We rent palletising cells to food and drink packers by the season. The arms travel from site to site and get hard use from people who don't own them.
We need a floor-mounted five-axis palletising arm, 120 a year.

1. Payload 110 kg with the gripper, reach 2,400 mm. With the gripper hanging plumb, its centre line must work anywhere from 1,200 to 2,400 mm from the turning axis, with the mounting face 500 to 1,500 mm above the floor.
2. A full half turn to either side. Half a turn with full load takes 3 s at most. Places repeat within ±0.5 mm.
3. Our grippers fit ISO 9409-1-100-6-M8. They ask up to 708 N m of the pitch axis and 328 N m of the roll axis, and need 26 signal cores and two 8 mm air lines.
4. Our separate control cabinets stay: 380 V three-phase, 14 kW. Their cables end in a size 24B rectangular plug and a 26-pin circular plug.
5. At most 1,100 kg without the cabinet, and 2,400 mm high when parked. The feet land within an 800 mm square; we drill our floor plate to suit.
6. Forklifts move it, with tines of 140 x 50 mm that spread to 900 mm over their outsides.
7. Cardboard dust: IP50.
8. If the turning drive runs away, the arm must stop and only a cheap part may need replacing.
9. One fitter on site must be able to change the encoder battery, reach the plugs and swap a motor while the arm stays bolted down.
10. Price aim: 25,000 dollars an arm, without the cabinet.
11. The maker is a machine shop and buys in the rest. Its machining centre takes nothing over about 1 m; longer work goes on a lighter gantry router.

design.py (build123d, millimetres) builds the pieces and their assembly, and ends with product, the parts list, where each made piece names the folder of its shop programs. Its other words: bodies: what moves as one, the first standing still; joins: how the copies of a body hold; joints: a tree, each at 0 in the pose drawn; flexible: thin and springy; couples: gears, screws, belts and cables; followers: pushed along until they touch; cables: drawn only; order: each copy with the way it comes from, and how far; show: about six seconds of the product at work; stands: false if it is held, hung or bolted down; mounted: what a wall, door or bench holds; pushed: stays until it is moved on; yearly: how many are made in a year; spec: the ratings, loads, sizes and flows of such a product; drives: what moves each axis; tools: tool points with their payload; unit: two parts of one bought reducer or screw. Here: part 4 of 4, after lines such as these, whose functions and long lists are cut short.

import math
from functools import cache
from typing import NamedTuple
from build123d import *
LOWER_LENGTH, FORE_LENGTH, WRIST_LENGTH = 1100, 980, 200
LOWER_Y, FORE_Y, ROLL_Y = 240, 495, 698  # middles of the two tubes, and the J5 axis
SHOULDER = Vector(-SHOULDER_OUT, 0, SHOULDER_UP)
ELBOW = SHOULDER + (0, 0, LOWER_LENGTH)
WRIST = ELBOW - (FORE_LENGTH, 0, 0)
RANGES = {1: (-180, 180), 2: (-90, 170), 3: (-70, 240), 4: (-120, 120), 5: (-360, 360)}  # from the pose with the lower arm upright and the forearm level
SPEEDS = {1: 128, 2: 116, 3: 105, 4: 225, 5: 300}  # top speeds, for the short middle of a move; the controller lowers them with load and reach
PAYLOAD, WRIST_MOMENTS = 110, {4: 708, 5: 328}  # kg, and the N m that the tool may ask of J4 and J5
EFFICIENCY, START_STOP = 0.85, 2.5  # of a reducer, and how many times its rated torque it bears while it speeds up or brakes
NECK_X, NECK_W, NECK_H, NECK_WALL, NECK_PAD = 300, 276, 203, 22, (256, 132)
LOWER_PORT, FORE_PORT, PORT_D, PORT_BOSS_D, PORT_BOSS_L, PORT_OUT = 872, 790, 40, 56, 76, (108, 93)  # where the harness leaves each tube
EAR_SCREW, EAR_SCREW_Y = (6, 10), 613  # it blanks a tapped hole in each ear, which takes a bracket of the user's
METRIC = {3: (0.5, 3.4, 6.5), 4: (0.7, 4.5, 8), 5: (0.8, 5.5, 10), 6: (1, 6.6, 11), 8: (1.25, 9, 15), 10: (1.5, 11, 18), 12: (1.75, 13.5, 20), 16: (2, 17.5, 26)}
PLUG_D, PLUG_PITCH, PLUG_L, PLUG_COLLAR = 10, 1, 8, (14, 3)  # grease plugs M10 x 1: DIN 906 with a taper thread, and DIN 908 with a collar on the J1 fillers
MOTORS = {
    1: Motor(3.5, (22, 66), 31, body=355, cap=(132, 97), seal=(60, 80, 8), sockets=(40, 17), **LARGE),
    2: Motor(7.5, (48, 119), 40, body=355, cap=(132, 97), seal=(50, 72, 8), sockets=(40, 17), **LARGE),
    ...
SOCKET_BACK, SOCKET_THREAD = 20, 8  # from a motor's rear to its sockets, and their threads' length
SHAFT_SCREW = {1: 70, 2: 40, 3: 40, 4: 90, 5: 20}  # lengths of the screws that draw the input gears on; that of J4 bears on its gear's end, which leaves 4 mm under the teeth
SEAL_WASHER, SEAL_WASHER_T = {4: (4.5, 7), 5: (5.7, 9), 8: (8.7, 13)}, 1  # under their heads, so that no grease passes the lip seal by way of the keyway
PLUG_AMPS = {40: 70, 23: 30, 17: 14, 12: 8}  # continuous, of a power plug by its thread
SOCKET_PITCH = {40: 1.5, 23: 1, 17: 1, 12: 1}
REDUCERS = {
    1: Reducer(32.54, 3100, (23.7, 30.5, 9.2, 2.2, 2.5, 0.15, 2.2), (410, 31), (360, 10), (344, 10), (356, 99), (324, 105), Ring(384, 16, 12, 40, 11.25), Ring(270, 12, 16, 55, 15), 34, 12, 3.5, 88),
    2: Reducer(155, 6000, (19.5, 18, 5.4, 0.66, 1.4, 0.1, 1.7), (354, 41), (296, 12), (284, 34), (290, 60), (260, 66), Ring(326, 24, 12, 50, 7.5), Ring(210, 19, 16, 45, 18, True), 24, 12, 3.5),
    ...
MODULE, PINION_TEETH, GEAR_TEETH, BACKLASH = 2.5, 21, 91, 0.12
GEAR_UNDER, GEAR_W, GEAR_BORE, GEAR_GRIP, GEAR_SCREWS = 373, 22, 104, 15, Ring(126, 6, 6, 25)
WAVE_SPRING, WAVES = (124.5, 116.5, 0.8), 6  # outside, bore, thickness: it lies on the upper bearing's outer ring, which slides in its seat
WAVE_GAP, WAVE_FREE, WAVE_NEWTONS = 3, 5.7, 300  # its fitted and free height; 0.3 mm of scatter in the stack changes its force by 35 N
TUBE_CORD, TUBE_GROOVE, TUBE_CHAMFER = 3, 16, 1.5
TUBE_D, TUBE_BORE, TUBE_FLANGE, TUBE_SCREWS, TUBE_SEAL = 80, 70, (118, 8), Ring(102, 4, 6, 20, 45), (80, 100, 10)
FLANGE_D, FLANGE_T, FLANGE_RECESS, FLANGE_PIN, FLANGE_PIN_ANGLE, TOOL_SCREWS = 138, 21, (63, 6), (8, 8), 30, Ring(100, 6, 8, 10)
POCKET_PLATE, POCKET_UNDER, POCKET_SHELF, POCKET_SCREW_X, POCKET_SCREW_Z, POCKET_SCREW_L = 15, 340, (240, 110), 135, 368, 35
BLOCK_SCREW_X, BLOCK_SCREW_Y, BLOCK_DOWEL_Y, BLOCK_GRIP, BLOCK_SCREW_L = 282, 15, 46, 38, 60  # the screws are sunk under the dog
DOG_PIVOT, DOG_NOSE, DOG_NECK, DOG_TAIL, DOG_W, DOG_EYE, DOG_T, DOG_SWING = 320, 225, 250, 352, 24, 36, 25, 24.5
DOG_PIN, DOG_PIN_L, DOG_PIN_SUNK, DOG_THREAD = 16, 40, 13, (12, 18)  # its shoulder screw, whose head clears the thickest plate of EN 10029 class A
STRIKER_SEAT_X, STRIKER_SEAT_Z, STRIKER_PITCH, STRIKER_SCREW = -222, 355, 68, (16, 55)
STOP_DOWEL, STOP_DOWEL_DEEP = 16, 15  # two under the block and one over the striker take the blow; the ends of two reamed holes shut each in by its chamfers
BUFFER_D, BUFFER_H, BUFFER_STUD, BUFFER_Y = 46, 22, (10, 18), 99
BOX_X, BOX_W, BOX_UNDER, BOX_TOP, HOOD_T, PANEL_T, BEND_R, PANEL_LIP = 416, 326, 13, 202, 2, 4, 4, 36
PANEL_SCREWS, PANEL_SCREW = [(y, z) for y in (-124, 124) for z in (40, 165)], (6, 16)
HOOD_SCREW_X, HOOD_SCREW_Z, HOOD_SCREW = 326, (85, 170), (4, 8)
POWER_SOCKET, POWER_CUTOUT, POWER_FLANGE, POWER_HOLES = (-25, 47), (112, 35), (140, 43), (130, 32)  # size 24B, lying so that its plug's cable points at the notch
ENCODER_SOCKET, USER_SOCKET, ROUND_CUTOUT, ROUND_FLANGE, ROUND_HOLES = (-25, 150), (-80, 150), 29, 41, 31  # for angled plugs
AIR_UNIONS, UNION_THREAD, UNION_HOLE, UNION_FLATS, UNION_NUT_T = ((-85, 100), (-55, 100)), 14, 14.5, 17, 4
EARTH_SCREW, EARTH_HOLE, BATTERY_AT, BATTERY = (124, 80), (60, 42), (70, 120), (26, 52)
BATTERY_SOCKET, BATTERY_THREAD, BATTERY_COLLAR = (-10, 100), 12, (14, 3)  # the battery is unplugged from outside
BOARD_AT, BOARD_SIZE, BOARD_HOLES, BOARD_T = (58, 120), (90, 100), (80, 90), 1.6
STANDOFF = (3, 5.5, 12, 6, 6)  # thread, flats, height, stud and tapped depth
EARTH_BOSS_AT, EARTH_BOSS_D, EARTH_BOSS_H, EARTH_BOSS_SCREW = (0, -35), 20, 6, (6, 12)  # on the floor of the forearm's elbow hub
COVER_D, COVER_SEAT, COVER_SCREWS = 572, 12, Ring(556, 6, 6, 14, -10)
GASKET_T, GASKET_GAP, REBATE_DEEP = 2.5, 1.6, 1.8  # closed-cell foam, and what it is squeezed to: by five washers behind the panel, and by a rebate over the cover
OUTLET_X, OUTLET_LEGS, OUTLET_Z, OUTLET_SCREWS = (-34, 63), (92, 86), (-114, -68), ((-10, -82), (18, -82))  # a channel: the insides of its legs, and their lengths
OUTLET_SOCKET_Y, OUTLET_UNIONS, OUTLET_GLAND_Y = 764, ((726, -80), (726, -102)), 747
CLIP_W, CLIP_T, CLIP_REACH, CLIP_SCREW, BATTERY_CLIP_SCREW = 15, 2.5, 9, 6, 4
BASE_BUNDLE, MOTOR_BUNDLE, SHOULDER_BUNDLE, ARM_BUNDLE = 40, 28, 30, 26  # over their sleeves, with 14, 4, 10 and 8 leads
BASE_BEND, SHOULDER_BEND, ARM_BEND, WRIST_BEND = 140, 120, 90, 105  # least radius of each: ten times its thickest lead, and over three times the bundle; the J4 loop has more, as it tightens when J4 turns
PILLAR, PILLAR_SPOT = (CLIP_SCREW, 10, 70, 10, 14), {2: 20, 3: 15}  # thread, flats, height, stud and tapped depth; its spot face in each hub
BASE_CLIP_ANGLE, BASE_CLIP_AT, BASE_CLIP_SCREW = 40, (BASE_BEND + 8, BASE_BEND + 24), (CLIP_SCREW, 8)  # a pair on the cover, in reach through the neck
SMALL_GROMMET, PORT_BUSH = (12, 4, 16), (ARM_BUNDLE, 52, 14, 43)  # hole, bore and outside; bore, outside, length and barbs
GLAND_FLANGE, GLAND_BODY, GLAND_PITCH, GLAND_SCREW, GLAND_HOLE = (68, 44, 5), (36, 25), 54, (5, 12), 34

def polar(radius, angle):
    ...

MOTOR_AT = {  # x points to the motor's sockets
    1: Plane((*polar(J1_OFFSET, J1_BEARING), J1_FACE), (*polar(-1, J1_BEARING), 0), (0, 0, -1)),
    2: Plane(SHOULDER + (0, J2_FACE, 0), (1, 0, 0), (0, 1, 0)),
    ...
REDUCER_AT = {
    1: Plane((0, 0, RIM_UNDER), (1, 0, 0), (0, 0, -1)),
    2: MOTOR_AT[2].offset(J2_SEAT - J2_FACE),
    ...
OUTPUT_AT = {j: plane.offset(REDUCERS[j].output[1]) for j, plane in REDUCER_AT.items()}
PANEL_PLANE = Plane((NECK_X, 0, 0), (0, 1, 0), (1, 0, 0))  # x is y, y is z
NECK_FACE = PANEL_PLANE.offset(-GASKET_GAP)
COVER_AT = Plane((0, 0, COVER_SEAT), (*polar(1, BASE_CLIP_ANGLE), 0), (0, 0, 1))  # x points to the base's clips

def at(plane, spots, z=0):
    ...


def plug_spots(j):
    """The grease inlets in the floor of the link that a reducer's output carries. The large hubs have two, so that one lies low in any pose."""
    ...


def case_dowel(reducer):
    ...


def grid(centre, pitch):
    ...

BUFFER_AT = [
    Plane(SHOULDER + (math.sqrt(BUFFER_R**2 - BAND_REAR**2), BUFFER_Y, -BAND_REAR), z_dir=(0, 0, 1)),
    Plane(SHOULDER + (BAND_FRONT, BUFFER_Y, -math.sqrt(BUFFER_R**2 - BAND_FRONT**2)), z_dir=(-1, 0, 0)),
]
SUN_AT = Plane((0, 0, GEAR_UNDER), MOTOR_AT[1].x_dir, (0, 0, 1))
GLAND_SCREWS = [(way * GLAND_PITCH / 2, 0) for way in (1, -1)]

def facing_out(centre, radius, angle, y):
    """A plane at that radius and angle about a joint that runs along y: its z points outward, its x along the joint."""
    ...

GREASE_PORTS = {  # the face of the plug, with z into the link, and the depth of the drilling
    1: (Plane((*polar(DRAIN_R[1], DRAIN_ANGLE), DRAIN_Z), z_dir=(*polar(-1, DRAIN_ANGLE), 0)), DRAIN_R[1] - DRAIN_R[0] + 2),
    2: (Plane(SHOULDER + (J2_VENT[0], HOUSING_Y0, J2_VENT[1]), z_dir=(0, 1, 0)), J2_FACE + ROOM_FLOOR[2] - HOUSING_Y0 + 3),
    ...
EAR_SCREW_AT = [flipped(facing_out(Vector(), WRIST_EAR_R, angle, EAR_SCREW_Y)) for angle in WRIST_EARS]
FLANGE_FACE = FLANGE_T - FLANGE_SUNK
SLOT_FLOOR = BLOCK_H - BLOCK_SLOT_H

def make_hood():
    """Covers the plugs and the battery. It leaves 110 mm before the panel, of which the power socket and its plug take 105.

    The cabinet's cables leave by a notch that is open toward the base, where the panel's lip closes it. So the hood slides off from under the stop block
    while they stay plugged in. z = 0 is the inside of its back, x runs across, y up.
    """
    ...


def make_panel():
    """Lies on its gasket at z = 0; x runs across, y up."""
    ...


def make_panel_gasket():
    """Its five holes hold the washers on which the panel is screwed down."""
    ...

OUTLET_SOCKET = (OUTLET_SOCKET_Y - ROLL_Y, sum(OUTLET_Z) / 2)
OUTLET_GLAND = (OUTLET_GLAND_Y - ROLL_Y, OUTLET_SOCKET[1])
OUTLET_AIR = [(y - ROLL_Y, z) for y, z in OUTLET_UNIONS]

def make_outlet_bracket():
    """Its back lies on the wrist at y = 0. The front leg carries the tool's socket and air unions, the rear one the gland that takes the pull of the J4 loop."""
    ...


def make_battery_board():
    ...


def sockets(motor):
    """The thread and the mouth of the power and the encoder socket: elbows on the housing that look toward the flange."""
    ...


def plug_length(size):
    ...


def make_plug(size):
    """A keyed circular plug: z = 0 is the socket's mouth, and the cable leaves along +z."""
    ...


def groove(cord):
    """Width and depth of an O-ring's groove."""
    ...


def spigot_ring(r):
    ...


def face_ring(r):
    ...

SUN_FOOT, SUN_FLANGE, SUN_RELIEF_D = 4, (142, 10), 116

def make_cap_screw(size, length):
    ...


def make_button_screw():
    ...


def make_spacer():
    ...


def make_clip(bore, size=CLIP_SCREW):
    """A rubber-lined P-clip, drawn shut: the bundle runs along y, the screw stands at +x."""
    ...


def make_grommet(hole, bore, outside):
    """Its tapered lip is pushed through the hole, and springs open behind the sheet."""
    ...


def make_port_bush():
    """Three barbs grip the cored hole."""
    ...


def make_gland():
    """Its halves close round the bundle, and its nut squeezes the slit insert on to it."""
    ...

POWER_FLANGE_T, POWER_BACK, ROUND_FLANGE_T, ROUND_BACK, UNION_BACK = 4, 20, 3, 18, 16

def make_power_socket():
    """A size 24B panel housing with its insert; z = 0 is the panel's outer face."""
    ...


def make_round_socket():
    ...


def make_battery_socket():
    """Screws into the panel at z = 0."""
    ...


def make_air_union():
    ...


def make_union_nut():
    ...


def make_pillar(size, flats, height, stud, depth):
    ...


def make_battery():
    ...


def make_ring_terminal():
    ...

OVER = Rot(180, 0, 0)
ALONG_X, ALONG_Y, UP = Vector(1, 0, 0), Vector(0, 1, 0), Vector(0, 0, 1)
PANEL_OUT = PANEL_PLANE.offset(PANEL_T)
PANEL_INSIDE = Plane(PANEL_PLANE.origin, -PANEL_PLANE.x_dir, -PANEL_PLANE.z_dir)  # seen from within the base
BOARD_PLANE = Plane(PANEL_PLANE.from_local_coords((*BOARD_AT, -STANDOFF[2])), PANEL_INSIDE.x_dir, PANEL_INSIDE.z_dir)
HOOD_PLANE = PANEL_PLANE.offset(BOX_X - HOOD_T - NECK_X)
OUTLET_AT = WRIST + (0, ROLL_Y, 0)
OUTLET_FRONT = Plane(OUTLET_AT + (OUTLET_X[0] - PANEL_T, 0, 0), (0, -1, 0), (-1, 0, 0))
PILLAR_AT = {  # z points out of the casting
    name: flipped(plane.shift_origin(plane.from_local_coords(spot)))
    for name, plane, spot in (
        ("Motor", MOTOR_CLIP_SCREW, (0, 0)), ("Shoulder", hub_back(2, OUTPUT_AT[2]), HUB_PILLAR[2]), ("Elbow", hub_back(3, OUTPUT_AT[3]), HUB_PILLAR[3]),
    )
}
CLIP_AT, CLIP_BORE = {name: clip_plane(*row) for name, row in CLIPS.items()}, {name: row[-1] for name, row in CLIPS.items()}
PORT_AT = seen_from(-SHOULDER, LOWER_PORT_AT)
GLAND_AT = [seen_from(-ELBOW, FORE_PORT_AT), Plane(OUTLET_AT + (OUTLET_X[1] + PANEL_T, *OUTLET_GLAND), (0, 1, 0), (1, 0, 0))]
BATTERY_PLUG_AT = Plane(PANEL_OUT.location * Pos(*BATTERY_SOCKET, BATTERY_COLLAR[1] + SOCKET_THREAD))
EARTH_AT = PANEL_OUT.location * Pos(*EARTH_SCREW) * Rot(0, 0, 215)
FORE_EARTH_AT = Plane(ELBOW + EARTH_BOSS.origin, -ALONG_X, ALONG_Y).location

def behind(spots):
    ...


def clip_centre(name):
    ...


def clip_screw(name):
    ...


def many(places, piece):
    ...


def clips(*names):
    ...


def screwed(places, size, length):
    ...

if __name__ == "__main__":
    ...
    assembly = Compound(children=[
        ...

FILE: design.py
        *screwed([place * OVER for place in at(COVER_AT, COVER_SCREWS.spots, -PANEL_T)], COVER_SCREWS.size, COVER_SCREWS.length),  # Cover screw
        PANEL_PLANE.location * make_panel(),  # Panel-1
        PANEL_PLANE.offset(-GASKET_T).location * make_panel_gasket(),  # Panel gasket-1
        *many(at(NECK_FACE, [*PANEL_SCREWS, EARTH_SCREW]), make_spacer()),  # Panel spacer
        *screwed(at(PANEL_OUT, PANEL_SCREWS), *PANEL_SCREW),  # Panel screw
        HOOD_PLANE.location * make_hood(),  # Hood-1
        *many([Plane((HOOD_SCREW_X, way * BOX_W / 2, z), z_dir=(0, way, 0)).location for way in (-1, 1) for z in HOOD_SCREW_Z], make_button_screw()),  # Hood screw
        PANEL_OUT.location * Pos(*POWER_SOCKET) * make_power_socket(),  # Power socket-1
        *screwed(at(PANEL_OUT, grid(POWER_SOCKET, POWER_HOLES), POWER_FLANGE_T), 4, 8),  # Power socket screw
        *many(at(PANEL_OUT, [ENCODER_SOCKET, USER_SOCKET]) + at(OUTLET_FRONT, behind([OUTLET_SOCKET])), make_round_socket()),  # Signal socket
        *screwed([place for plane, spot in ((PANEL_OUT, ENCODER_SOCKET), (PANEL_OUT, USER_SOCKET), (OUTLET_FRONT, *behind([OUTLET_SOCKET]))) for place in at(plane, grid(spot, (ROUND_HOLES,) * 2), ROUND_FLANGE_T)], 3, 8),  # Signal socket screw
        *many(at(PANEL_OUT, AIR_UNIONS) + at(OUTLET_FRONT, behind(OUTLET_AIR)), make_air_union()),  # Air union
        *many(at(PANEL_OUT, AIR_UNIONS, -PANEL_T - UNION_NUT_T) + at(OUTLET_FRONT, behind(OUTLET_AIR), -PANEL_T - UNION_NUT_T), make_union_nut()),  # Union nut
        *many([EARTH_AT, FORE_EARTH_AT], make_ring_terminal()),  # Earth terminal
        EARTH_AT * Pos(0, 0, 1) * make_cap_screw(*PANEL_SCREW),  # Earth screw-1
        FORE_EARTH_AT * Pos(0, 0, 1) * make_cap_screw(*EARTH_BOSS_SCREW),  # Forearm earth screw-1
        *many(at(PANEL_INSIDE, behind(grid(BOARD_AT, BOARD_HOLES))), make_pillar(*STANDOFF)),  # Standoff
        BOARD_PLANE.location * make_battery_board(),  # Battery board-1
        *screwed(at(BOARD_PLANE, grid((0, 0), BOARD_HOLES), BOARD_T), 3, 6),  # Board screw
        CLIP_AT["Battery"].location * Pos(0, 0, BATTERY[0] / 2 + CLIP_T) * make_battery(),  # Battery-1
        CLIP_AT["Battery"].location * make_clip(BATTERY[0], BATTERY_CLIP_SCREW),  # Battery clip-1
        clip_screw("Battery") * make_cap_screw(BATTERY_CLIP_SCREW, 8),  # Battery screw-1
        PANEL_OUT.location * Pos(*BATTERY_SOCKET) * make_battery_socket(),  # Battery socket-1
        BATTERY_PLUG_AT.location * make_plug(BATTERY_THREAD),  # Battery plug-1
        PANEL_OUT.location * Pos(*EARTH_HOLE) * make_grommet(*SMALL_GROMMET),  # Earth grommet-1
        *many([plane.location for plane in PILLAR_AT.values()], make_pillar(*PILLAR)),  # Clip pillar
        *clips("Base", "Loop"),  # Base clip
        *screwed([clip_screw("Base"), clip_screw("Loop")], *BASE_CLIP_SCREW),  # Base clip screw
        *clips("Motor"),  # Motor clip
        *clips("Shoulder"),  # Shoulder clip
        *clips("Elbow"),  # Elbow clip
        *clips("Wall"),  # Wall clip
        *clips("Head"),  # Head clip
        *screwed([clip_screw(name) for name in (*PILLAR_AT, "Wall", "Head")], CLIP_SCREW, 14),  # Clip screw
        PORT_AT.location * make_port_bush(),  # Port bush-1
        Pos(OUTLET_AT) * make_outlet_bracket(),  # Outlet bracket-1
        *screwed([Plane(OUTLET_AT + (x, PANEL_T, z), z_dir=(0, 1, 0)).location for x, z in OUTLET_SCREWS], 6, 14),  # Outlet screw
        *many([plane.location for plane in GLAND_AT], make_gland()),  # Cable gland
        *screwed([place for plane in GLAND_AT for place in at(plane, GLAND_SCREWS, GLAND_FLANGE[2])], *GLAND_SCREW),  # Gland screw
    ])


# ---- Harness

# The leads' diameters. All are torsion cables, made for +-360 degrees a metre on bends of ten diameters; motor and encoder leads have braided screens.
LEADS = {
    "J1 power": 13, "J2 power": 14, "J3 power": 12, "J4 power": 9, "J5 power": 8, **{f"J{j} encoder": 6 for j in MOTORS}, "user": 9, "air 1": 8, "air 2": 8, "earth": 4,
}

# Each bundle by its diameter: the leads' lanes as radius and angle. They lie tight in a braided sleeve, on to which the clips squeeze them.
LANES = {
    BASE_BUNDLE: {
        "J1 power": (3.1, 166), "J2 power": (12.6, 318), "J3 power": (13.6, 233), "J4 power": (15.1, 100), "J5 power": (15.6, 273), "J1 encoder": (16.6, 53), "J2 encoder": (16.6, 31),
        "J3 encoder": (16.6, 139), "J4 encoder": (16.6, 194), "J5 encoder": (16.6, 10), "user": (15.1, 166), "air 1": (10.1, 66), "air 2": (9.6, 17), "earth": (17.6, 122),
    },
    MOTOR_BUNDLE: {"J1 power": (7.1, 0), "J2 power": (6.6, 179), "J1 encoder": (10.6, 273), "J2 encoder": (10.6, 86)},
    SHOULDER_BUNDLE: {
        "J3 power": (0.6, 108), "J4 power": (10.1, 270), "J5 power": (10.6, 220), "J3 encoder": (11.6, 36), "J4 encoder": (11.6, 85),
        "J5 encoder": (11.6, 5), "user": (10.2, 324), "air 1": (10.6, 175), "air 2": (10.7, 130), "earth": (12.6, 60),
    },
    ARM_BUNDLE: {
        "J4 power": (8.1, 304), "J5 power": (8.6, 7), "J4 encoder": (9.6, 183), "J5 encoder": (9.6, 124),
        "user": (8.1, 235), "air 1": (2.3, 138), "air 2": (8.6, 65), "earth": (10.6, 153),
    },
}


LOOP_BEND, FORK_Z = 55, 450  # radius of the service loop, which lies still; the height at which the base's bundle parts in two
ARCH_R, ARCH_Y, ARCH_BEND = 320, 710, 140  # over the elbow: distance from J3, reach along it, radius
ARCH_ANGLE = 180 + (sum(RANGES[3]) - 360) / 2  # the middle of the 50 degrees that the forearm never points to


def bent(body, radius, *corners):
    return [(body, corner, radius) for corner in corners]


def laid(*corners):
    """Bodies, points and directions along a way that runs straight from corner to corner, and rounds each with its radius."""
    (first, start, _), (last, end, _) = corners[0], corners[-1]
    points = [(first, start, corners[1][1] - start)]
    for (_, before, _), (body, corner, radius), (_, after, _) in zip(corners, corners[1:], corners[2:]):
        come, go = (corner - before).normalized(), (after - corner).normalized()
        turn, inner = come.get_angle(go), (go - come * go.dot(come)).normalized()
        centre, count = corner + (inner - come * math.tan(math.radians(turn / 2))) * radius, math.ceil(turn / 31)
        for cos, sin in (polar(1, turn * k / count) for k in range(count + 1)):
            points.append((body, centre + (come * sin - inner * cos) * radius, come * cos + inner * sin))
    return thinned([*points, (last, end, end - corners[-2][1])])


def thinned(points):
    return [point for point, after in zip(points, points[1:]) if (after[1] - point[1]).length > 4] + points[-1:]


def past(name, distance):
    """A point on the line through a clip."""
    return clip_centre(name) + CLIP_AT[name].y_dir * distance


def over_cover(x, y, up=0):
    return COVER_AT.from_local_coords((x, y, BASE_BUNDLE / 2 + CLIP_T + up))


def over_elbow(radius, y):
    return facing_out(ELBOW, radius, ARCH_ANGLE, y).origin


# Between the panel and the base's clips the leads lie loose in an S. It lets the panel be drawn 400 mm off, to reach the board, the plugs and the clips' screws.
LOOP_X = BASE_CLIP_AT[1] + CLIP_W / 2 + LOOP_BEND
SERVICE_LOOP = laid(*bent(
    "base", LOOP_BEND, over_cover(110, 25, 110), over_cover(50, 110, 110), over_cover(-70, 110, 110), over_cover(-70, 110), over_cover(LOOP_X, 110), over_cover(LOOP_X, 0), past("Loop", CLIP_W / 2),
))

# Each sleeved bundle's way. Between clips, J1 twists 0.65 m of it by 180 degrees at most, J2 0.9 m by 170, and J3 1.1 m by 240; J4 bends a loop of 1 m between glands.
# Over the elbow it stands as a free arch, which the forearm's smooth tube nears only at the ends of its range.
SHOULDER_LANE_Y, ELBOW_LANE_Y, GLAND_MOUTH = clip_centre("Shoulder").Y, clip_centre("Elbow").Y, GLAND_AT[0].offset(GLAND_BODY[1] + 5).origin
WRIST_LOOP_X, WRIST_LOOP_Y = 405, 975  # how far the J4 loop reaches from J4, and along it
WRIST_LOOP = (FORE_LENGTH - FORE_PORT, WRIST_LOOP_Y, 0), (WRIST_LOOP_X, WRIST_LOOP_Y, -45), (WRIST_LOOP_X, OUTLET_GLAND_Y, OUTLET_GLAND[1])
RUNS = {
    BASE_BUNDLE: laid(*bent("base", BASE_BEND, past("Loop", CLIP_W / 2), over_cover(0, 0)), *bent("turntable", BASE_BEND, UP * FORK_Z)),
    MOTOR_BUNDLE: laid(*bent("turntable", BASE_BEND, past("Motor", -CLIP_W / 2), past("Motor", CLIP_W / 2))),
    SHOULDER_BUNDLE: laid(
        *bent("turntable", SHOULDER_BEND, past("Wall", -CLIP_W / 2), past("Wall", 140), SHOULDER + (130, 435, -155), SHOULDER + (0, 465, 0)),
        *bent("lower arm", SHOULDER_BEND, *(SHOULDER + (0, y, z) for y, z in ((SHOULDER_LANE_Y, 0), (SHOULDER_LANE_Y, 300), (LOWER_Y, 550), (LOWER_Y, LOWER_PORT - 200)))),
    ),
    ARM_BUNDLE: laid(
        *bent("lower arm", ARM_BEND, PORT_AT.origin - (PORT_OUT[0], 0, ARM_BEND), PORT_AT.offset(-PORT_OUT[0]).origin, PORT_AT.offset(ARM_BEND + 3).origin, past("Head", -80)),
        *bent("lower arm", ARCH_BEND, past("Head", 275), over_elbow(ARCH_R, ARCH_Y), over_elbow(0, ARCH_Y)),
        *bent("forearm", ARM_BEND, ELBOW + (0, ELBOW_LANE_Y, 0), ELBOW + (-FORE_PORT, ELBOW_LANE_Y, 0), GLAND_MOUTH),
    ) + laid(
        *bent("wrist", WRIST_BEND, GLAND_MOUTH, *(WRIST + corner for corner in WRIST_LOOP), GLAND_AT[1].offset(-PANEL_T - 2).origin),
    )[1:],
}


def lane(name):
    """A lead's points along the service loop and the bundles that it lies in."""
    across, before, points = ALONG_Y, -ALONG_X, []
    for bundle, run in ((BASE_BUNDLE, SERVICE_LOOP), *RUNS.items()):
        for body, point, way in run * (name in LANES[bundle]):
            way = way.normalized()
            across, before = across - (before + way) * (across.dot(way) / (1 + before.dot(way))), way
            x, y = polar(*LANES[bundle][name])
            points.append((body, point + across * x + way.cross(across) * y, way))
    return thinned(points)


def inward(spot, deep):
    """A lead that leaves the back of something on the panel."""
    return "base", PANEL_OUT.from_local_coords((*spot, -deep)), -ALONG_X


BOARD_PLUGS = {"J1 encoder": (-18, -26), "J2 encoder": (-18, -13), "J3 encoder": (-18, 0), "J4 encoder": (-18, 13), "J5 encoder": (-18, 26), "trunk": (22, 12), "battery": (22, -30)}


def board_lead(name):
    return "base", BOARD_PLANE.from_local_coords((*BOARD_PLUGS[name], BOARD_T + 1)), -ALONG_X


def into_plug(j, k, body):
    size, tip = sockets(MOTORS[j])[k]
    return [(body, MOTOR_AT[j].from_local_coords(tip + UP * (plug_length(size) + out)), -MOTOR_AT[j].z_dir) for out in (4, -8)]


def branch(j, k):
    """From the bundle to a motor's power (k = 0) or encoder plug."""
    body, shift = CASE_BODY[j], 1 - 2 * k
    way = {
        1: [],
        2: [(Vector(-45 - 6 * shift, -45 + 6 * shift, 690 - 10 * shift), Vector(-0.5, -0.55, 0.7)), (SHOULDER + (150, -185, -14 * shift), Vector(-0.6, -0.8, 0))],
        3: [(ELBOW + (9 * shift, 190, -160), Vector(0.3, -0.65, 0.7)), (ELBOW + (100, 140, -95 - 12 * shift), Vector(0.5, -0.35, 0.8))],
        4: [],
        5: [(WRIST + (-36, 812 + 5 * shift, -100), -ALONG_X), (WRIST + (-130, 795 + 5 * shift, -88), Vector(-1, -0.25, 0.4))],
    }[j]
    return [(body, *point) for point in way] + into_plug(j, k, body)


def to_outlet(spot, deep):
    return "wrist", OUTLET_AT + (OUTLET_X[0] - PANEL_T + deep, *spot), -ALONG_X


def in_arcs(points):
    """Where two points don't lie on one line or arc, a third between them joins them by two arcs."""
    way = [(body, point, along.normalized()) for body, point, along in points]
    for (body, start, out), (_, end, into) in zip(way, way[1:]):
        yield body, start, out
        chord, both = end - start, out + into
        if chord.get_angle(both) > 4:
            reach = chord.dot(chord) / (chord.dot(both) + math.sqrt(chord.dot(both) ** 2 + 2 * (1 - out.dot(into)) * chord.dot(chord)))
            yield body, (start + end + (out - into) * reach) / 2, (chord - both * reach).normalized()
    yield way[-1]


def cable(d, colour, points):
    return {"d": d, "finish": colour, "through": [[body, rounded(point, 2), rounded(way, 3)] for body, point, way in in_arcs(points)]}


def rounded(vector, digits=1):
    return [round(v, digits) + 0 for v in vector]


CASE_BODY = {1: "turntable", 2: "turntable", 3: "lower arm", 4: "wrist", 5: "wrist"}
FORE_EARTH_WAY = ((130, 12, 60), -ALONG_Y), ((105, -5, 35), ALONG_X), ((68, 0, 30), ALONG_X), ((28, 0, 3.4), ALONG_X), ((20, 0, 3.4), ALONG_X)  # from the elbow clip back to its terminal
POWER_PINS = {2: -38, 1: -12, 3: 6, 4: 24, 5: 40}

def motor_cable(j, k):
    name = f"J{j} {('power', 'encoder')[k]}"
    start = board_lead(name) if k else inward((POWER_SOCKET[0] + POWER_PINS[j], POWER_SOCKET[1]), POWER_BACK)
    return cable(LEADS[name], "black rubber", [start, *lane(name), *branch(j, k)])


CABLES = [
    *(motor_cable(j, k) for j in MOTORS for k in (0, 1)),
    cable(LEADS["user"], "black rubber", [inward(USER_SOCKET, ROUND_BACK), *lane("user"), to_outlet(OUTLET_SOCKET, ROUND_BACK)]),
    *(cable(LEADS[f"air {k + 1}"], "black plastic", [inward(AIR_UNIONS[k], UNION_BACK - 10), *lane(f"air {k + 1}"), to_outlet(OUTLET_AIR[k], UNION_BACK - 10)]) for k in (0, 1)),
    cable(8, "grey rubber", [board_lead("trunk"), ("base", PANEL_OUT.from_local_coords((5, 141, -54)), Vector(0, -1, 0.3)), (*inward(ENCODER_SOCKET, ROUND_BACK)[:2], ALONG_X)]),
    cable(4, "red plastic", [
        ("base", clip_centre("Battery") - UP * BATTERY[1] / 2, -UP), ("base", PANEL_OUT.from_local_coords((45, 78, 40)), Vector(0.8, -0.6, 0)),
        ("base", PANEL_OUT.from_local_coords((12, 88, 66)), Vector(0, -1, 0.4)),
        *(("base", BATTERY_PLUG_AT.offset(plug_length(BATTERY_THREAD) + out).origin, -ALONG_X) for out in (4, -8)),
    ]),
    cable(4, "red plastic", [inward(BATTERY_SOCKET, SOCKET_THREAD), ("base", PANEL_OUT.from_local_coords((12, 95, -45)), ALONG_Y), (*board_lead("battery")[:2], ALONG_X)]),
    cable(4, "green plastic", [
        ("base", (EARTH_AT * Pos(20, 0, 3.4)).position, EARTH_AT.x_axis.direction), ("base", (EARTH_AT * Pos(52, 2, 24)).position, EARTH_AT.x_axis.direction),
        *(inward(EARTH_HOLE, deep) for deep in (-4, 10)), ("base", PANEL_OUT.from_local_coords((42, 40, -38)), -ALONG_Y),
        (*inward((POWER_SOCKET[0] + 50, POWER_SOCKET[1] - 10), POWER_BACK)[:2], ALONG_X),
    ]),
    cable(LEADS["earth"], "green plastic", [
        inward((POWER_SOCKET[0] + 50, POWER_SOCKET[1] + 10), POWER_BACK), *(point for point in lane("earth") if point[1].X > clip_centre("Elbow").X),
        *(("forearm", (FORE_EARTH_AT * Pos(*spot)).position, way) for spot, way in FORE_EARTH_WAY),
    ]),
    *(cable(bundle, "black plastic", run) for bundle, run in RUNS.items()),  # the sleeves
]


# ---- The product

RED, GREY, PALE = "#d8201a paint", "#4b4a47 paint", "#d5d6de paint"
IRON, GEAR_STEEL, PLATE_STEEL = "ductile iron", "case-hardening steel 16MnCr5", "mild steel S235"


def made(name, material, finish):
    return {name: {"folder": name.lower().replace(" ", "_"), "material": material, "finish": finish}}


def bought(what, material, finish, grams, *threads):
    return {"bought": what, "material": material, "finish": finish, "grams": round(grams, 1), **({"threads": list(threads)} if threads else {})}


def thread(male, d, start, end, spot=(0, 0), pitch=None):
    return {"male": male, "d": d, "pitch": pitch or METRIC[d][0], "from": rounded((*spot, start), 3), "to": rounded((*spot, end), 3)}


def screw(size, length):
    """Class 12.9, tightened to torque, with thread locker."""
    return {"bought": f"ISO4762 M{size}x{length}", "finish": "blackened steel"}


def o_ring(bore, cord):
    return {"bought": f"ORING {bore:g}x{cord:g}"}


def lip_seal(bore, outside, width):
    return bought(f"rotary shaft seal {bore} x {outside} x {width}, type A, fkm", "rubber", "black rubber", 0.0017 * (outside**2 - bore**2) * width)


def clip(bore, size=CLIP_SCREW):
    return bought(f"cushioned loop clamp for {bore} mm, {CLIP_W} wide, eye for M{size}", "steel", "zinc steel", 0.6 * bore)


def pillar(material, finish, size, flats, height, stud, depth):
    return bought(f"{material} hexagon pillar M{size} x {height}, with stud", material, finish, 0.007 * flats**2 * height, thread(True, size, 0, -stud), thread(False, size, height, height - depth))


def grommet(hole, bore, _):
    return bought(f"push-in rubber grommet for a {hole} mm hole, {hole} x {bore}, {PANEL_T} mm panel", "rubber", "black rubber", hole / 8)


BUFFER = f"polyurethane stop buffer {BUFFER_D} x {BUFFER_H}, M{BUFFER_STUD[0]} stud"
PLUG_THREAD = thread(True, PLUG_D, 0, -PLUG_L, pitch=PLUG_PITCH)
FILLER_PLUG = bought("screw plug DIN908 M10x1 with captive seal, hexagon socket 5", "steel", "zinc steel", 7, PLUG_THREAD)
GREASE_PLUG = bought("taper screw plug DIN906 M10x1, steel, hexagon socket 5", "mild steel S235", "blackened steel", 3.9, {**PLUG_THREAD, "taper": "1:16"})  # with thread sealant
MOTOR_PARTS = {  # material, finish, share of the motor's mass, copies
    "motor housing": ("aluminium", GREY, 0.24, 1), "stator": ("electrical steel and copper", "copper", 0.38, 1), "rotor": ("steel", "bright steel", 0.23, 1),
    "motor bearing": ("bearing steel", "ground steel", 0.011, 2), "brake": ("steel", "zinc steel", 0.095, 1), "brake disc": ("steel", "dark grey plastic", 0.008, 1),
    "encoder": ("aluminium", "black plastic", 0.012, 1), "encoder cap": ("aluminium", GREY, 0.013, 1),
}
REDUCER_PARTS = {"reducer case": 1, "carrier": 1, "cycloid disc": 2, "crank": 3, "main bearing": 2, "output seal": 1, "input gear": 1}


def circular_plug(name, size, rating):
    return bought(f"keyed circular {name} plug M{size}, {rating}", "zinc", "black plastic", size**2 / 5, thread(False, size, 1 - SOCKET_THREAD, 0, pitch=SOCKET_PITCH[size]))


def reducer_name(j):
    r = REDUCERS[j]
    return f"{'hollow ' * bool(r.bore)}two-stage cycloidal reducer, {r.torque} N m, ratio {r.ratio}, with main bearings and input gear"


def joint_pieces(j):
    m, r = MOTORS[j], REDUCERS[j]
    rpm = round(SPEEDS[j] * ROTOR_RATIO[j] / 6000) * 1000
    motor = f"AC servo motor {m.kilowatts} kW 380 V, {m.torque[0]} N m, to {rpm} rpm, frame {m.frame}, with 24 V holding brake of {round(1.5 * m.torque[0])} N m, thermistor and absolute encoder"
    threads = {
        "motor housing": [thread(True, size, tip.Z - SOCKET_THREAD, tip.Z, (tip.X, tip.Y), SOCKET_PITCH[size]) for size, tip in sockets(m)],
        "rotor": [thread(False, m.shaft[2], m.shaft[1], m.shaft[1] - 2 * m.shaft[2] - 2)],
        "carrier": [thread(False, r.output_screws.size, r.output[1], r.output[1] - r.thread, spot) for spot in r.output_screws.spots],
        "input gear": [thread(False, GEAR_SCREWS.size, 0, -SUN_FLANGE[1], spot) for spot in GEAR_SCREWS.spots] * (j == 1),
    }
    finishes = {"reducer case": RED if j == 5 else "blackened steel", "output seal": "black rubber"}
    pieces = {name: bought(motor, material, finish, 1000 * m.kilos * share, *threads.get(name, [])) for name, (material, finish, share, _) in MOTOR_PARTS.items()}
    for name, kilos in zip(REDUCER_PARTS, r.kilos):
        pieces[name] = bought(reducer_name(j), "rubber" if "seal" in name else "hardened steel", finishes.get(name, "ground steel"), 1000 * kilos, *threads.get(name, []))
    for name, size, rating in (("power", m.sockets[0], f"6 pins, 630 V, {PLUG_AMPS[m.sockets[0]]} A"), ("encoder", m.sockets[1], "8 pins, 30 V, 2 A")):
        pieces[f"{name} plug"] = circular_plug(name, size, rating)
    pieces |= {
        "key": bought("parallel key DIN6885 A {} x {} x {}, steel C45".format(*m.key), "steel C45", "bright steel", 0.0073 * math.prod(m.key[:3])),
        "motor screw": screw(m.screws.size, m.screws.length), "shaft screw": screw(m.shaft[2], SHAFT_SCREW[j]),
        "seal washer": bought("bonded sealing washer {} x {} x {}".format(*SEAL_WASHER[m.shaft[2]], SEAL_WASHER_T), "steel", "zinc steel", 0.06 * m.shaft[2]),
        "case screw": screw(r.case_screws.size, r.case_screws.length), "output screw": screw(r.output_screws.size, r.output_screws.length),
        "case dowel": {"bought": f"ISO2338 {case_dowel(r)}x{2 * case_dowel(r)}"}, "output dowel": {"bought": f"ISO2338 {r.dowel}x{2 * r.dowel}"},
        "input seal": lip_seal(*m.seal), "spigot O-ring": o_ring(*spigot_ring(r)), "face O-ring": o_ring(*face_ring(r)), "grease plug": GREASE_PLUG,
        **({"vent plug": GREASE_PLUG} if j > 1 else {}),
    }
    return {f"J{j} {name}": piece for name, piece in pieces.items()}


def copies(name, count=1, first=1):
    return [f"{name}-{k}" for k in range(first, first + count)]


def of(j, *names):
    """All copies of these pieces of one joint."""
    r = REDUCERS[j]
    counts = {"motor bearing": 2, "motor screw": 4, "case screw": r.case_screws.count, "output screw": r.output_screws.count, "grease plug": max(len(plug_spots(j)), 1), "vent plug": int(j > 1), **REDUCER_PARTS}
    return [copy for name in names for copy in copies(f"J{j} {name}", counts.get(name, 1))]


def case_side(j):
    motor = ("motor housing", "stator", "motor bearing", "brake", "encoder", "encoder cap", "power plug", "encoder plug", "motor screw", "input seal")
    return of(j, *motor, "reducer case", "main bearing", "output seal", "spigot O-ring", "case screw", "case dowel", "vent plug")


def output_side(j):
    return of(j, "carrier", "cycloid disc", "crank", "face O-ring", "output screw", "output dowel", "grease plug")


def put(names, way, travel, **more):
    return {"put": [names] if isinstance(names, str) else names, "from": rounded(way, 4), "travel": travel, **more}


def group(name, *steps):
    return {"group": name, "steps": list(steps)}


def reducer_steps(j, *more):
    """The seal goes into the housing, then the reducer with its dowels and O-rings, then its screws."""
    out = REDUCER_AT[j].z_dir
    parts = [part for part in of(j, *REDUCER_PARTS) if part != "J1 input gear-1"] + ["J1 input bearing-1"] * (j == 1)
    dowels = put(of(j, "case dowel"), -out, 70), put(of(j, "output dowel"), out, 60)
    return [
        put(of(j, "input seal"), -MOTOR_AT[j].z_dir, 40),
        group(f"J{j} reducer", {"put": parts}, *dowels, put(of(j, "spigot O-ring"), -out, 130), put(of(j, "face O-ring"), out, 20), *more),
        put(f"@J{j} reducer", out, 220), put(of(j, "case screw"), out, 110),
    ]


def centre_gear_steps():
    """The J1 input gear stands on the press table while its upper bearing is pressed on; only then does it slide into the reducer."""
    parts = [put("Centre gear-1", UP, 60), put(copies("Gear screw", GEAR_SCREWS.count), UP, 50), put(["Centre bearing inner ring-1", "Centre bearing outer ring-1"], UP, 30)]
    return [group("centre gear", {"put": ["J1 input gear-1"]}, *parts), put("@centre gear", UP, 60)]


def motor_steps(j):
    """The J1 motor brings its pinion along.

    The other input gears are screwed to their motors on the bench too, and pass the lip seal, so that a motor is changed by its four screws."""
    out, side_way = MOTOR_AT[j].z_dir, MOTOR_AT[j].x_dir
    pinion, draw = [put("Pinion-1", out, 80)], [put(of(j, "seal washer"), out, 200), put(of(j, "shaft screw"), out, 200)]
    return [
        group(f"J{j} motor", {"put": of(j, *MOTOR_PARTS)}, put(of(j, "key"), side_way, 20), *(pinion + draw) * (j == 1), put(of(j, "power plug", "encoder plug"), out, 12)),
        put(f"@J{j} motor", -out, 160), put(of(j, "motor screw"), -out, 60), *draw * (j > 1),
    ]


def output_steps(j):
    """The output's screws; then the gear room is filled, and both its ports are shut."""
    first, second = (["Filler plug-1", "Filler plug-2"], of(j, "grease plug")) if j == 1 else (of(j, "grease plug"), of(j, "vent plug"))
    return [put(of(j, "output screw"), OUTPUT_AT[j].z_dir, 80), put(first, UP if j == 1 else OUTPUT_AT[j].z_dir, 40), put(second, -GREASE_PORTS[j][0].z_dir, 15)]


def clip_steps(name, copy):
    """A clip is closed round its bundle and screwed down, on its pillar if it has one."""
    number, out = [*PILLAR_AT, "Wall", "Head"].index(name) + 1, CLIP_AT[name].z_dir
    return [put(piece, out, 20) for piece in [f"Clip pillar-{number}"] * (name in PILLAR_AT) + [copy, f"Clip screw-{number}"]]


def pocket_steps(k, way):
    name = f"pocket {k}"
    parts = [{"put": [f"Pocket plate-{k}"]}, put(f"Pocket shelf-{k}", ALONG_Y * way, 40), put(f"Pocket tube-{k}", UP, 80)]
    return [group(name, *parts), put(f"@{name}", ALONG_Y * way, 60), put(copies("Pocket screw", 2, 2 * k - 1), ALONG_Y * way, 50)]


ROTOR_RATIO = {j: REDUCERS[j].ratio * (GEAR_TEETH / PINION_TEETH if j == 1 else 1) for j in REDUCERS}
LINKS = ("base", "turntable", "lower arm", "forearm", "wrist", "flange")
CASE_LINK = {1: "Turntable-1", 2: "Turntable-1", 3: "Lower arm-1", 4: "Wrist-1", 5: "Wrist-1"}
AXES = {1: UP, 2: -ALONG_Y, 3: -ALONG_Y, 4: -ALONG_Y, 5: UP}
TOOL_POINT = OUTPUT_AT[5].offset(FLANGE_FACE).origin

product = {
    "name": "Five-axis palletising arm, 110 kg, 2,400 mm",
    "yearly": 120,
    "pieces": {
        **made("Base", IRON, GREY), **made("Turntable", IRON, RED), **made("Lower arm", IRON, PALE), **made("Forearm", IRON, PALE),
        **made("Wrist", "aluminium A356", RED),  # heat treated to T6
        **made("Tool flange", "alloy steel 42CrMo4", "blackened steel"), **made("Cable tube", "steel C45", "ground steel"),
        **made("Centre gear", GEAR_STEEL, "bright steel"), **made("Pinion", GEAR_STEEL, "bright steel"),
        **made("Pocket plate", PLATE_STEEL, GREY), **made("Pocket shelf", PLATE_STEEL, GREY), **made("Pocket tube", PLATE_STEEL, GREY),
        **made("Stop block", "steel C45", GREY), **made("Stop dog", "wear steel 450 HB", RED), **made("Striker", "structural steel S355", "blackened steel"),
        **made("Base cover", PLATE_STEEL, GREY), **made("Cover gasket", "foam", "black rubber"), **made("Panel gasket", "foam", "black rubber"),
        **made("Panel", PLATE_STEEL, GREY), **made("Hood", "steel DC01", GREY), **made("Outlet bracket", PLATE_STEEL, GREY), **made("Battery board", "FR4", "green plastic"),
        **{name: piece for j in MOTORS for name, piece in joint_pieces(j).items()},
        "J1 input bearing": bought(reducer_name(1), "bearing steel", "ground steel", 300),
        "Centre bearing outer ring": bought("thin section bearing 100 x 125 x 13, radial, 18.3 kN", "bearing steel", "ground steel", 180),
        "Centre bearing inner ring": bought("thin section bearing 100 x 125 x 13, radial, 18.3 kN", "bearing steel", "ground steel", 127),
        "Wave spring": {
            **bought("wave spring washer for bearing 61820, {} x {} x {}, free height {}, {} N at {} mm".format(*WAVE_SPRING, WAVE_FREE, WAVE_NEWTONS, WAVE_GAP), "spring steel", "blackened steel", 9.5),
            "flexible": True,
        },
        "Tube boot": bought(f"slit and barbed conical rubber boot for a {TUBE_BORE} mm hole, lip for {BASE_BUNDLE} mm", "rubber", "black rubber", 20),
        "Tube O-ring": o_ring(TUBE_D - 2 * groove(TUBE_CORD)[1], TUBE_CORD), "Tube seal": lip_seal(*TUBE_SEAL), "Filler plug": FILLER_PLUG,
        "Tube screw": screw(TUBE_SCREWS.size, TUBE_SCREWS.length), "Gear screw": screw(GEAR_SCREWS.size, GEAR_SCREWS.length),
        "Pocket screw": {"bought": f"ISO10642 M12x{POCKET_SCREW_L}", "finish": "blackened steel"}, "Hood screw": {"bought": "ISO7380 M{}x{}".format(*HOOD_SCREW), "finish": "blackened steel"},
        "Block screw": screw(16, BLOCK_SCREW_L), "Striker screw": screw(*STRIKER_SCREW), "Panel screw": screw(*PANEL_SCREW), "Outlet screw": screw(6, 14), "Clip screw": screw(CLIP_SCREW, 14),
        "Power socket screw": screw(4, 8), "Signal socket screw": screw(3, 8), "Board screw": screw(3, 6), "Earth screw": screw(*PANEL_SCREW), "Battery screw": screw(BATTERY_CLIP_SCREW, 8),
        "Cover screw": screw(COVER_SCREWS.size, COVER_SCREWS.length), "Base clip screw": screw(*BASE_CLIP_SCREW), "Gland screw": screw(*GLAND_SCREW), "Forearm earth screw": screw(*EARTH_BOSS_SCREW),
        "Ear screw": {"bought": "ISO10642 M{}x{}".format(*EAR_SCREW), "finish": "zinc steel"}, "Panel spacer": {"bought": f"ISO7089 M{PANEL_SCREW[0]}", "finish": "zinc steel"},
        "Dog screw": bought(f"shoulder screw {DOG_PIN} x {DOG_PIN_L}, M{DOG_THREAD[0]}, ISO 7379, 12.9", "alloy steel 12.9", "blackened steel", 108, thread(True, DOG_THREAD[0], -4, -DOG_THREAD[1])),
        "Stop dowel": bought(f"hardened dowel pin {STOP_DOWEL} m6 x {2 * STOP_DOWEL}, steel, ISO 8734", "hardened steel", "ground steel", 50),
        "Buffer plate": bought(BUFFER, "steel", "zinc steel", 42, thread(True, BUFFER_STUD[0], 0, -BUFFER_STUD[1])),
        "Buffer pad": bought(BUFFER, "rubber", "black rubber", 33),  # cast polyurethane
        "Power socket": bought("heavy-duty modular panel connector 24B, 4 pins 1000 V 70 A, 6 pins 690 V 40 A, 16 pins 500 V 16 A, PE", "aluminium", "grey paint", 400),
        "Signal socket": bought("circular panel socket, 26 pins, keyed, square flange, 250 V 5 A", "zinc", "zinc steel", 60),
        "Air union": bought("push-in bulkhead union M14x1, 8 mm tube, 10 bar", "brass", "nickel", 25, thread(True, UNION_THREAD, 0, -12, pitch=1)),
        "Union nut": bought("brass lock nut M14x1, 17 across", "brass", "nickel", 3, thread(False, UNION_THREAD, 0, UNION_NUT_T, pitch=1)),
        "Earth terminal": bought("crimp ring terminal M6, 4-6 mm2", "copper, tinned", "tin", 2),
        "Standoff": pillar("brass", "brass", *STANDOFF), "Clip pillar": pillar("steel", "zinc steel", *PILLAR),
        "Battery": bought("encoder battery ER26500 3.6 V 8.5 Ah, primary, fused, with lead", "steel", "blue plastic", 55),
        "Battery socket": bought(
            f"circular panel socket M{BATTERY_THREAD}, 2 pins, keyed, 30 V 2 A, with leads", "brass", "nickel", 12,
            thread(True, BATTERY_THREAD, 0, -SOCKET_THREAD, pitch=1), thread(True, BATTERY_THREAD, BATTERY_COLLAR[1], BATTERY_COLLAR[1] + SOCKET_THREAD, pitch=1),
        ),
        "Battery plug": circular_plug("battery", BATTERY_THREAD, "2 pins, 30 V, 2 A"), "Earth grommet": grommet(*SMALL_GROMMET),
        "Battery clip": clip(BATTERY[0], BATTERY_CLIP_SCREW), **{f"{name} clip": clip(CLIP_BORE[name]) for name in ("Base", "Motor", "Wall", "Shoulder", "Head", "Elbow")},
        "Cable gland": bought(f"split cable gland with a two-hole flange, for a {ARM_BUNDLE} mm bundle, with strain relief", "PA6-GF30", "black plastic", 35),
        "Port bush": bought(f"slit and barbed rubber cable bush for a {PORT_D} mm hole, bore {PORT_BUSH[0]}", "rubber", "black rubber", 14),
    },
    "bodies": {
        "base": ["Base-1"],
        "turntable": [
            "Turntable-1", *case_side(1), *case_side(2), "Tube seal-1", "Wave spring-1", "Centre bearing outer ring-1", *copies("Filler plug", 2), "Striker-1", *copies("Striker screw", 2), "Stop dowel-3",
            "Clip pillar-1", "Motor clip-1", "Clip screw-1", "Wall clip-1", "Clip screw-4",
            *(copy for name in ("Pocket plate", "Pocket shelf", "Pocket tube", "Buffer plate", "Buffer pad") for copy in copies(name, 2)), *copies("Pocket screw", 4),
        ],
        "lower arm": ["Lower arm-1", *output_side(2), *case_side(3), "Clip pillar-2", "Shoulder clip-1", "Clip screw-2", "Port bush-1", "Head clip-1", "Clip screw-5"],
        "forearm": [
            "Forearm-1", *output_side(3), *output_side(4), "Clip pillar-3", "Elbow clip-1", "Clip screw-3", "Cable gland-1", *copies("Gland screw", 2),
            "Earth terminal-2", "Forearm earth screw-1",
        ],
        "wrist": [
            "Wrist-1", *case_side(4), *case_side(5), *copies("Ear screw", 2), "Outlet bracket-1", *copies("Outlet screw", 2), "Cable gland-2", *copies("Gland screw", 2, 3),
            "Signal socket-3", *copies("Signal socket screw", 4, 9), *copies("Air union", 2, 3), *copies("Union nut", 2, 3),
        ],
        "flange": ["Tool flange-1", *output_side(5)],
        "centre gear": ["J1 input gear-1", "Centre gear-1", "Centre bearing inner ring-1", *copies("Gear screw", GEAR_SCREWS.count)],
        **{f"J{j} rotor": [*of(j, "rotor", "brake disc", "key", "seal washer", "shaft screw"), "Pinion-1" if j == 1 else f"J{j} input gear-1"] for j in MOTORS},
        "stop dog": ["Stop dog-1"],
    },
    "joins": [
        *([f"J{j} input seal-1", CASE_LINK[j], "press"] for j in MOTORS),
        *([f"J{j} {dowel}-1", f"J{j} {part}-1", "press"] for j in MOTORS for dowel, part in (("case dowel", "reducer case"), ("output dowel", "carrier"))),
        ["Tube seal-1", "Turntable-1", "press"], ["Centre bearing inner ring-1", "J1 input gear-1", "press"],
        *([f"Pocket {a}-{k}", f"Pocket {b}-{k}", "weld"] for k in (1, 2) for a, b in (("shelf", "plate"), ("tube", "shelf"), ("tube", "plate"))),
        ["Stop dowel-1", "Base-1", "press"], ["Stop dowel-2", "Base-1", "press"], ["Stop dowel-3", "Turntable-1", "press"],
        ["Port bush-1", "Lower arm-1", "press"], ["Tube boot-1", "Cable tube-1", "press"], ["Battery-1", "Battery clip-1", "clamp"],
    ],
    "joints": [
        *({"name": f"J{j}", "type": "hinge", "on": LINKS[j - 1], "moves": LINKS[j], "at": rounded(OUTPUT_AT[j].origin, 3), "axis": rounded(AXES[j]), "range": list(RANGES[j])} for j in MOTORS),
        {"name": "centre gear", "type": "hinge", "on": "turntable", "moves": "centre gear", "at": rounded(SUN_AT.origin), "axis": rounded(UP)},
        *({"name": f"J{j} rotor", "type": "hinge", "on": CASE_BODY[j], "moves": f"J{j} rotor", "at": rounded(MOTOR_AT[j].origin, 3), "axis": rounded(AXES[j])} for j in MOTORS),
        {"name": "stop dog", "type": "hinge", "on": "base", "moves": "stop dog", "at": [DOG_PIVOT, 0, NECK_H + SLOT_FLOOR], "axis": rounded(UP), "range": [-DOG_SWING, DOG_SWING]},
    ],
    "couples": [
        {"follows": "centre gear", "drive": "J1", "ratio": -REDUCERS[1].ratio, "between": ["J1 input gear-1", "J1 crank-1"], "unit": True},
        {"follows": "J1 rotor", "drive": "centre gear", "ratio": -GEAR_TEETH / PINION_TEETH, "between": ["Pinion-1", "Centre gear-1"]},
        *({"follows": f"J{j} rotor", "drive": f"J{j}", "ratio": REDUCERS[j].ratio * (-1 if j == 4 else 1), "between": [f"J{j} input gear-1", f"J{j} crank-1"], "unit": True} for j in (2, 3, 4, 5)),
    ],
    "followers": [{"joint": "stop dog", "between": ["Stop dog-1", "Striker-1"], "pushed": True}],
    "drives": [
        {
            "joint": f"J{j}", "by": of(j, "stator", "rotor"), "speed": SPEEDS[j], "brake": True,
            "rated": min(round(m.torque[0] * ROTOR_RATIO[j] * EFFICIENCY), REDUCERS[j].torque), "peak": round(min(m.torque[1] * ROTOR_RATIO[j] * EFFICIENCY, START_STOP * REDUCERS[j].torque)),
        }
        for j, m in MOTORS.items()
    ],
    "tools": [{"on": "Tool flange-1", "at": rounded(TOOL_POINT), "payload_kg": PAYLOAD}],
    # The cabinet (3 x 380 V, 21 A, 14 kW) holds the five drives, the 24 V supply, the brake relays and the two-channel stop circuit,
    # which takes the drives' torque off and drops the brakes. Its cables end on the panel under the hood.
    # The motors' plates add up to 17 kW, but they are never all at full load: the rated torques hold to about half of the top speeds, and the controller keeps
    # each move within the motors' curves and the supply. Each drive is fused, and limits its current to the reducer's peak.
    # Motor rails, 380 V from each drive: standstill / peak current, the pins of the power socket, the cores, and the motor's plug:
    #   J1 11 / 32 A, 40 A pins, 4 x 2.5 mm2, M40 70 A;  J2 24 / 57 A, 70 A pins, 4 x 4, M40 70 A;  J3 9.5 / 23 A, 40 A pins, 4 x 2.5, M23 30 A;
    #   J4 6 / 14 A, 16 A pins, 4 x 1, M17 14 A;  J5 3.3 / 8 A, 16 A pins, 4 x 0.75, M12 8 A.
    # Brake rail, 24 V 4 A from the brake relays: one pair in each motor's power cable.
    # Encoder rail, 5 V 1 A, and five serial pairs: drives, first signal socket, battery board, and one cable to each encoder, which also reads its motor's thermistor.
    # Backup rail, 3.6 V 0.3 mA: battery, its plug on the panel's outside, battery board, encoder cables. A supercapacitor on the board bridges a change of the battery.
    # Tool: 26 cores (24 V, 2 A) and two 8 mm air tubes from the panel to the outlet bracket.
    # Earth: from the power socket to a screw of its own through the panel and a spacer into the base; a core to each motor, which earths the turntable,
    # the lower arm and the wrist; and a lead of 4 mm2 through the harness to a screw of its own in the forearm, which carries no motor.
    # Screens: those of the motor leads are clamped in the power socket's housing and the motors' plugs. Those of the encoder leads and their trunk
    # have a pin in each header of the battery board, whose screen plane the four brass standoffs bond to the panel.
    "cables": CABLES,
    "order": [  # the base stands on trestles until J1 is bolted from below and the cover is on
        {"put": ["Base-1"]},
        group("cable tube", {"put": ["Cable tube-1"]}, put("Tube O-ring-1", UP, 240)), put("@cable tube", -UP, 450), put(copies("Tube screw", TUBE_SCREWS.count), -UP, 40),
        group(
            "turntable", {"put": ["Turntable-1"]}, put("Tube seal-1", -UP, 100), put("Wave spring-1", -UP, 100),
            *reducer_steps(1, *centre_gear_steps()),
            put("Stop dowel-3", -UP, 30), put("Striker-1", -UP, 30), put(copies("Striker screw", 2), -UP, 50),
        ),
        put("@turntable", UP, 250), *output_steps(1),
        group("cover", {"put": ["Base cover-1"]}, put("Cover gasket-1", UP, 20), put(copies("Base clip", 2), UP, 20), put(copies("Base clip screw", 2), UP, 20)),
        put("@cover", -UP, 80), put(copies("Cover screw", COVER_SCREWS.count), -UP, 30),
        put("Tube boot-1", UP, 30), *clip_steps("Motor", "Motor clip-1"), *motor_steps(1),
        put(["Buffer plate-1", "Buffer pad-1"], BUFFER_AT[0].z_dir, 25), put(["Buffer plate-2", "Buffer pad-2"], BUFFER_AT[1].z_dir, 25),
        *clip_steps("Wall", "Wall clip-1"),
        *reducer_steps(2), *motor_steps(2),
        put("Lower arm-1", ALONG_Y, 120), *output_steps(2), *clip_steps("Shoulder", "Shoulder clip-1"),
        *reducer_steps(3), *motor_steps(3),
        put("Forearm-1", ALONG_Y, 120), *output_steps(3), *clip_steps("Elbow", "Elbow clip-1"),
        put("Earth terminal-2", ALONG_Y, 30), put("Forearm earth screw-1", ALONG_Y, 30),
        group(
            "wrist", {"put": ["Wrist-1"]}, *(put(f"Ear screw-{k + 1}", -plane.z_dir, 15) for k, plane in enumerate(EAR_SCREW_AT)),
            *reducer_steps(5), *motor_steps(5), put("Tool flange-1", -UP, 40), *output_steps(5),
            group(
                "outlet", {"put": ["Outlet bracket-1"]}, put(["Signal socket-3", *copies("Air union", 2, 3)], -ALONG_X, 90), put(copies("Signal socket screw", 4, 9), -ALONG_X, 90),
                put(copies("Union nut", 2, 3), ALONG_X, 30),
            ),
            put("@outlet", ALONG_Y, 60), put(copies("Outlet screw", 2), ALONG_Y, 20), *reducer_steps(4), *motor_steps(4),
        ),
        put("@wrist", ALONG_Y, 100), *output_steps(4),
        put("Port bush-1", ALONG_X, 30), *clip_steps("Head", "Head clip-1"),
        *(put(pieces, plane.z_dir, 30) for k, plane in enumerate(GLAND_AT) for pieces in (f"Cable gland-{k + 1}", copies("Gland screw", 2, 2 * k + 1))),
        group(
            "panel", {"put": ["Panel-1"]}, put(["Power socket-1", *copies("Signal socket", 2), *copies("Air union", 2), "Battery socket-1", "Earth grommet-1"], ALONG_X, 60),
            put([*copies("Power socket screw", 4), *copies("Signal socket screw", 8)], ALONG_X, 50),
            put(copies("Union nut", 2), -ALONG_X, 30), put(copies("Standoff", 4), -ALONG_X, 30), put("Battery board-1", -ALONG_X, 30), put(copies("Board screw", 4), -ALONG_X, 30),
            group("battery", {"put": ["Battery clip-1"]}, put("Battery-1", UP, 50)), put("@battery", ALONG_X, 50), put("Battery screw-1", ALONG_X, 50), put("Battery plug-1", ALONG_X, 20),
            put("Panel gasket-1", -ALONG_X, 40), put(copies("Panel spacer", 5), -ALONG_X, 20),
        ),
        put("@panel", ALONG_X, 60), put(copies("Panel screw", 4), ALONG_X, 50), put("Earth terminal-1", ALONG_X, 50), put("Earth screw-1", ALONG_X, 50),
        put(copies("Stop dowel", 2), UP, 30), put("Stop block-1", UP, 30), put(copies("Block screw", 2), UP, 120), put("Stop dog-1", UP, 40), put("Dog screw-1", UP, 70),
        put("Hood-1", ALONG_X, 120), put(copies("Hood screw", 2), -ALONG_Y, 20), put(copies("Hood screw", 2, 3), ALONG_Y, 20),
        *pocket_steps(1, -1), *pocket_steps(2, 1),
    ],
    "show": [
        {"move": {"J1": -60, "J2": 35, "J3": 10, "J4": -45, "J5": -60}, "seconds": 1.2},
        {"move": {"J1": -60, "J2": 5, "J3": -15, "J4": 10, "J5": -60}, "seconds": 0.7},
        {"move": {"J1": 120, "J2": 5, "J3": -15, "J4": 10, "J5": 210}, "seconds": 2.2},
        {"move": {"J1": 120, "J2": 55, "J3": -10, "J4": -45, "J5": 210}, "seconds": 0.9},
        {"move": {"J1": 0, "J2": 0, "J3": 0, "J4": 0, "J5": 0}, "seconds": 1.5},
    ],
    "stands": False,
    "mounted": ["Base-1"],
    "spec": {
        "grams": 980000, "volts": 380, "watts": 14000, "ip": 50,
        "mates": [["Tool flange-1", f"PCD {TOOL_SCREWS.circle}"], ["Tool flange-1", f"M{TOOL_SCREWS.size}"]],
        "loads": [{"on": "Tool flange-1", "newtons": 1080, "way": [0, 0, -1], "at": rounded(TOOL_POINT)}, *({"joint": f"J{j}", "newton_metres": moment} for j, moment in WRIST_MOMENTS.items())],
    },
}
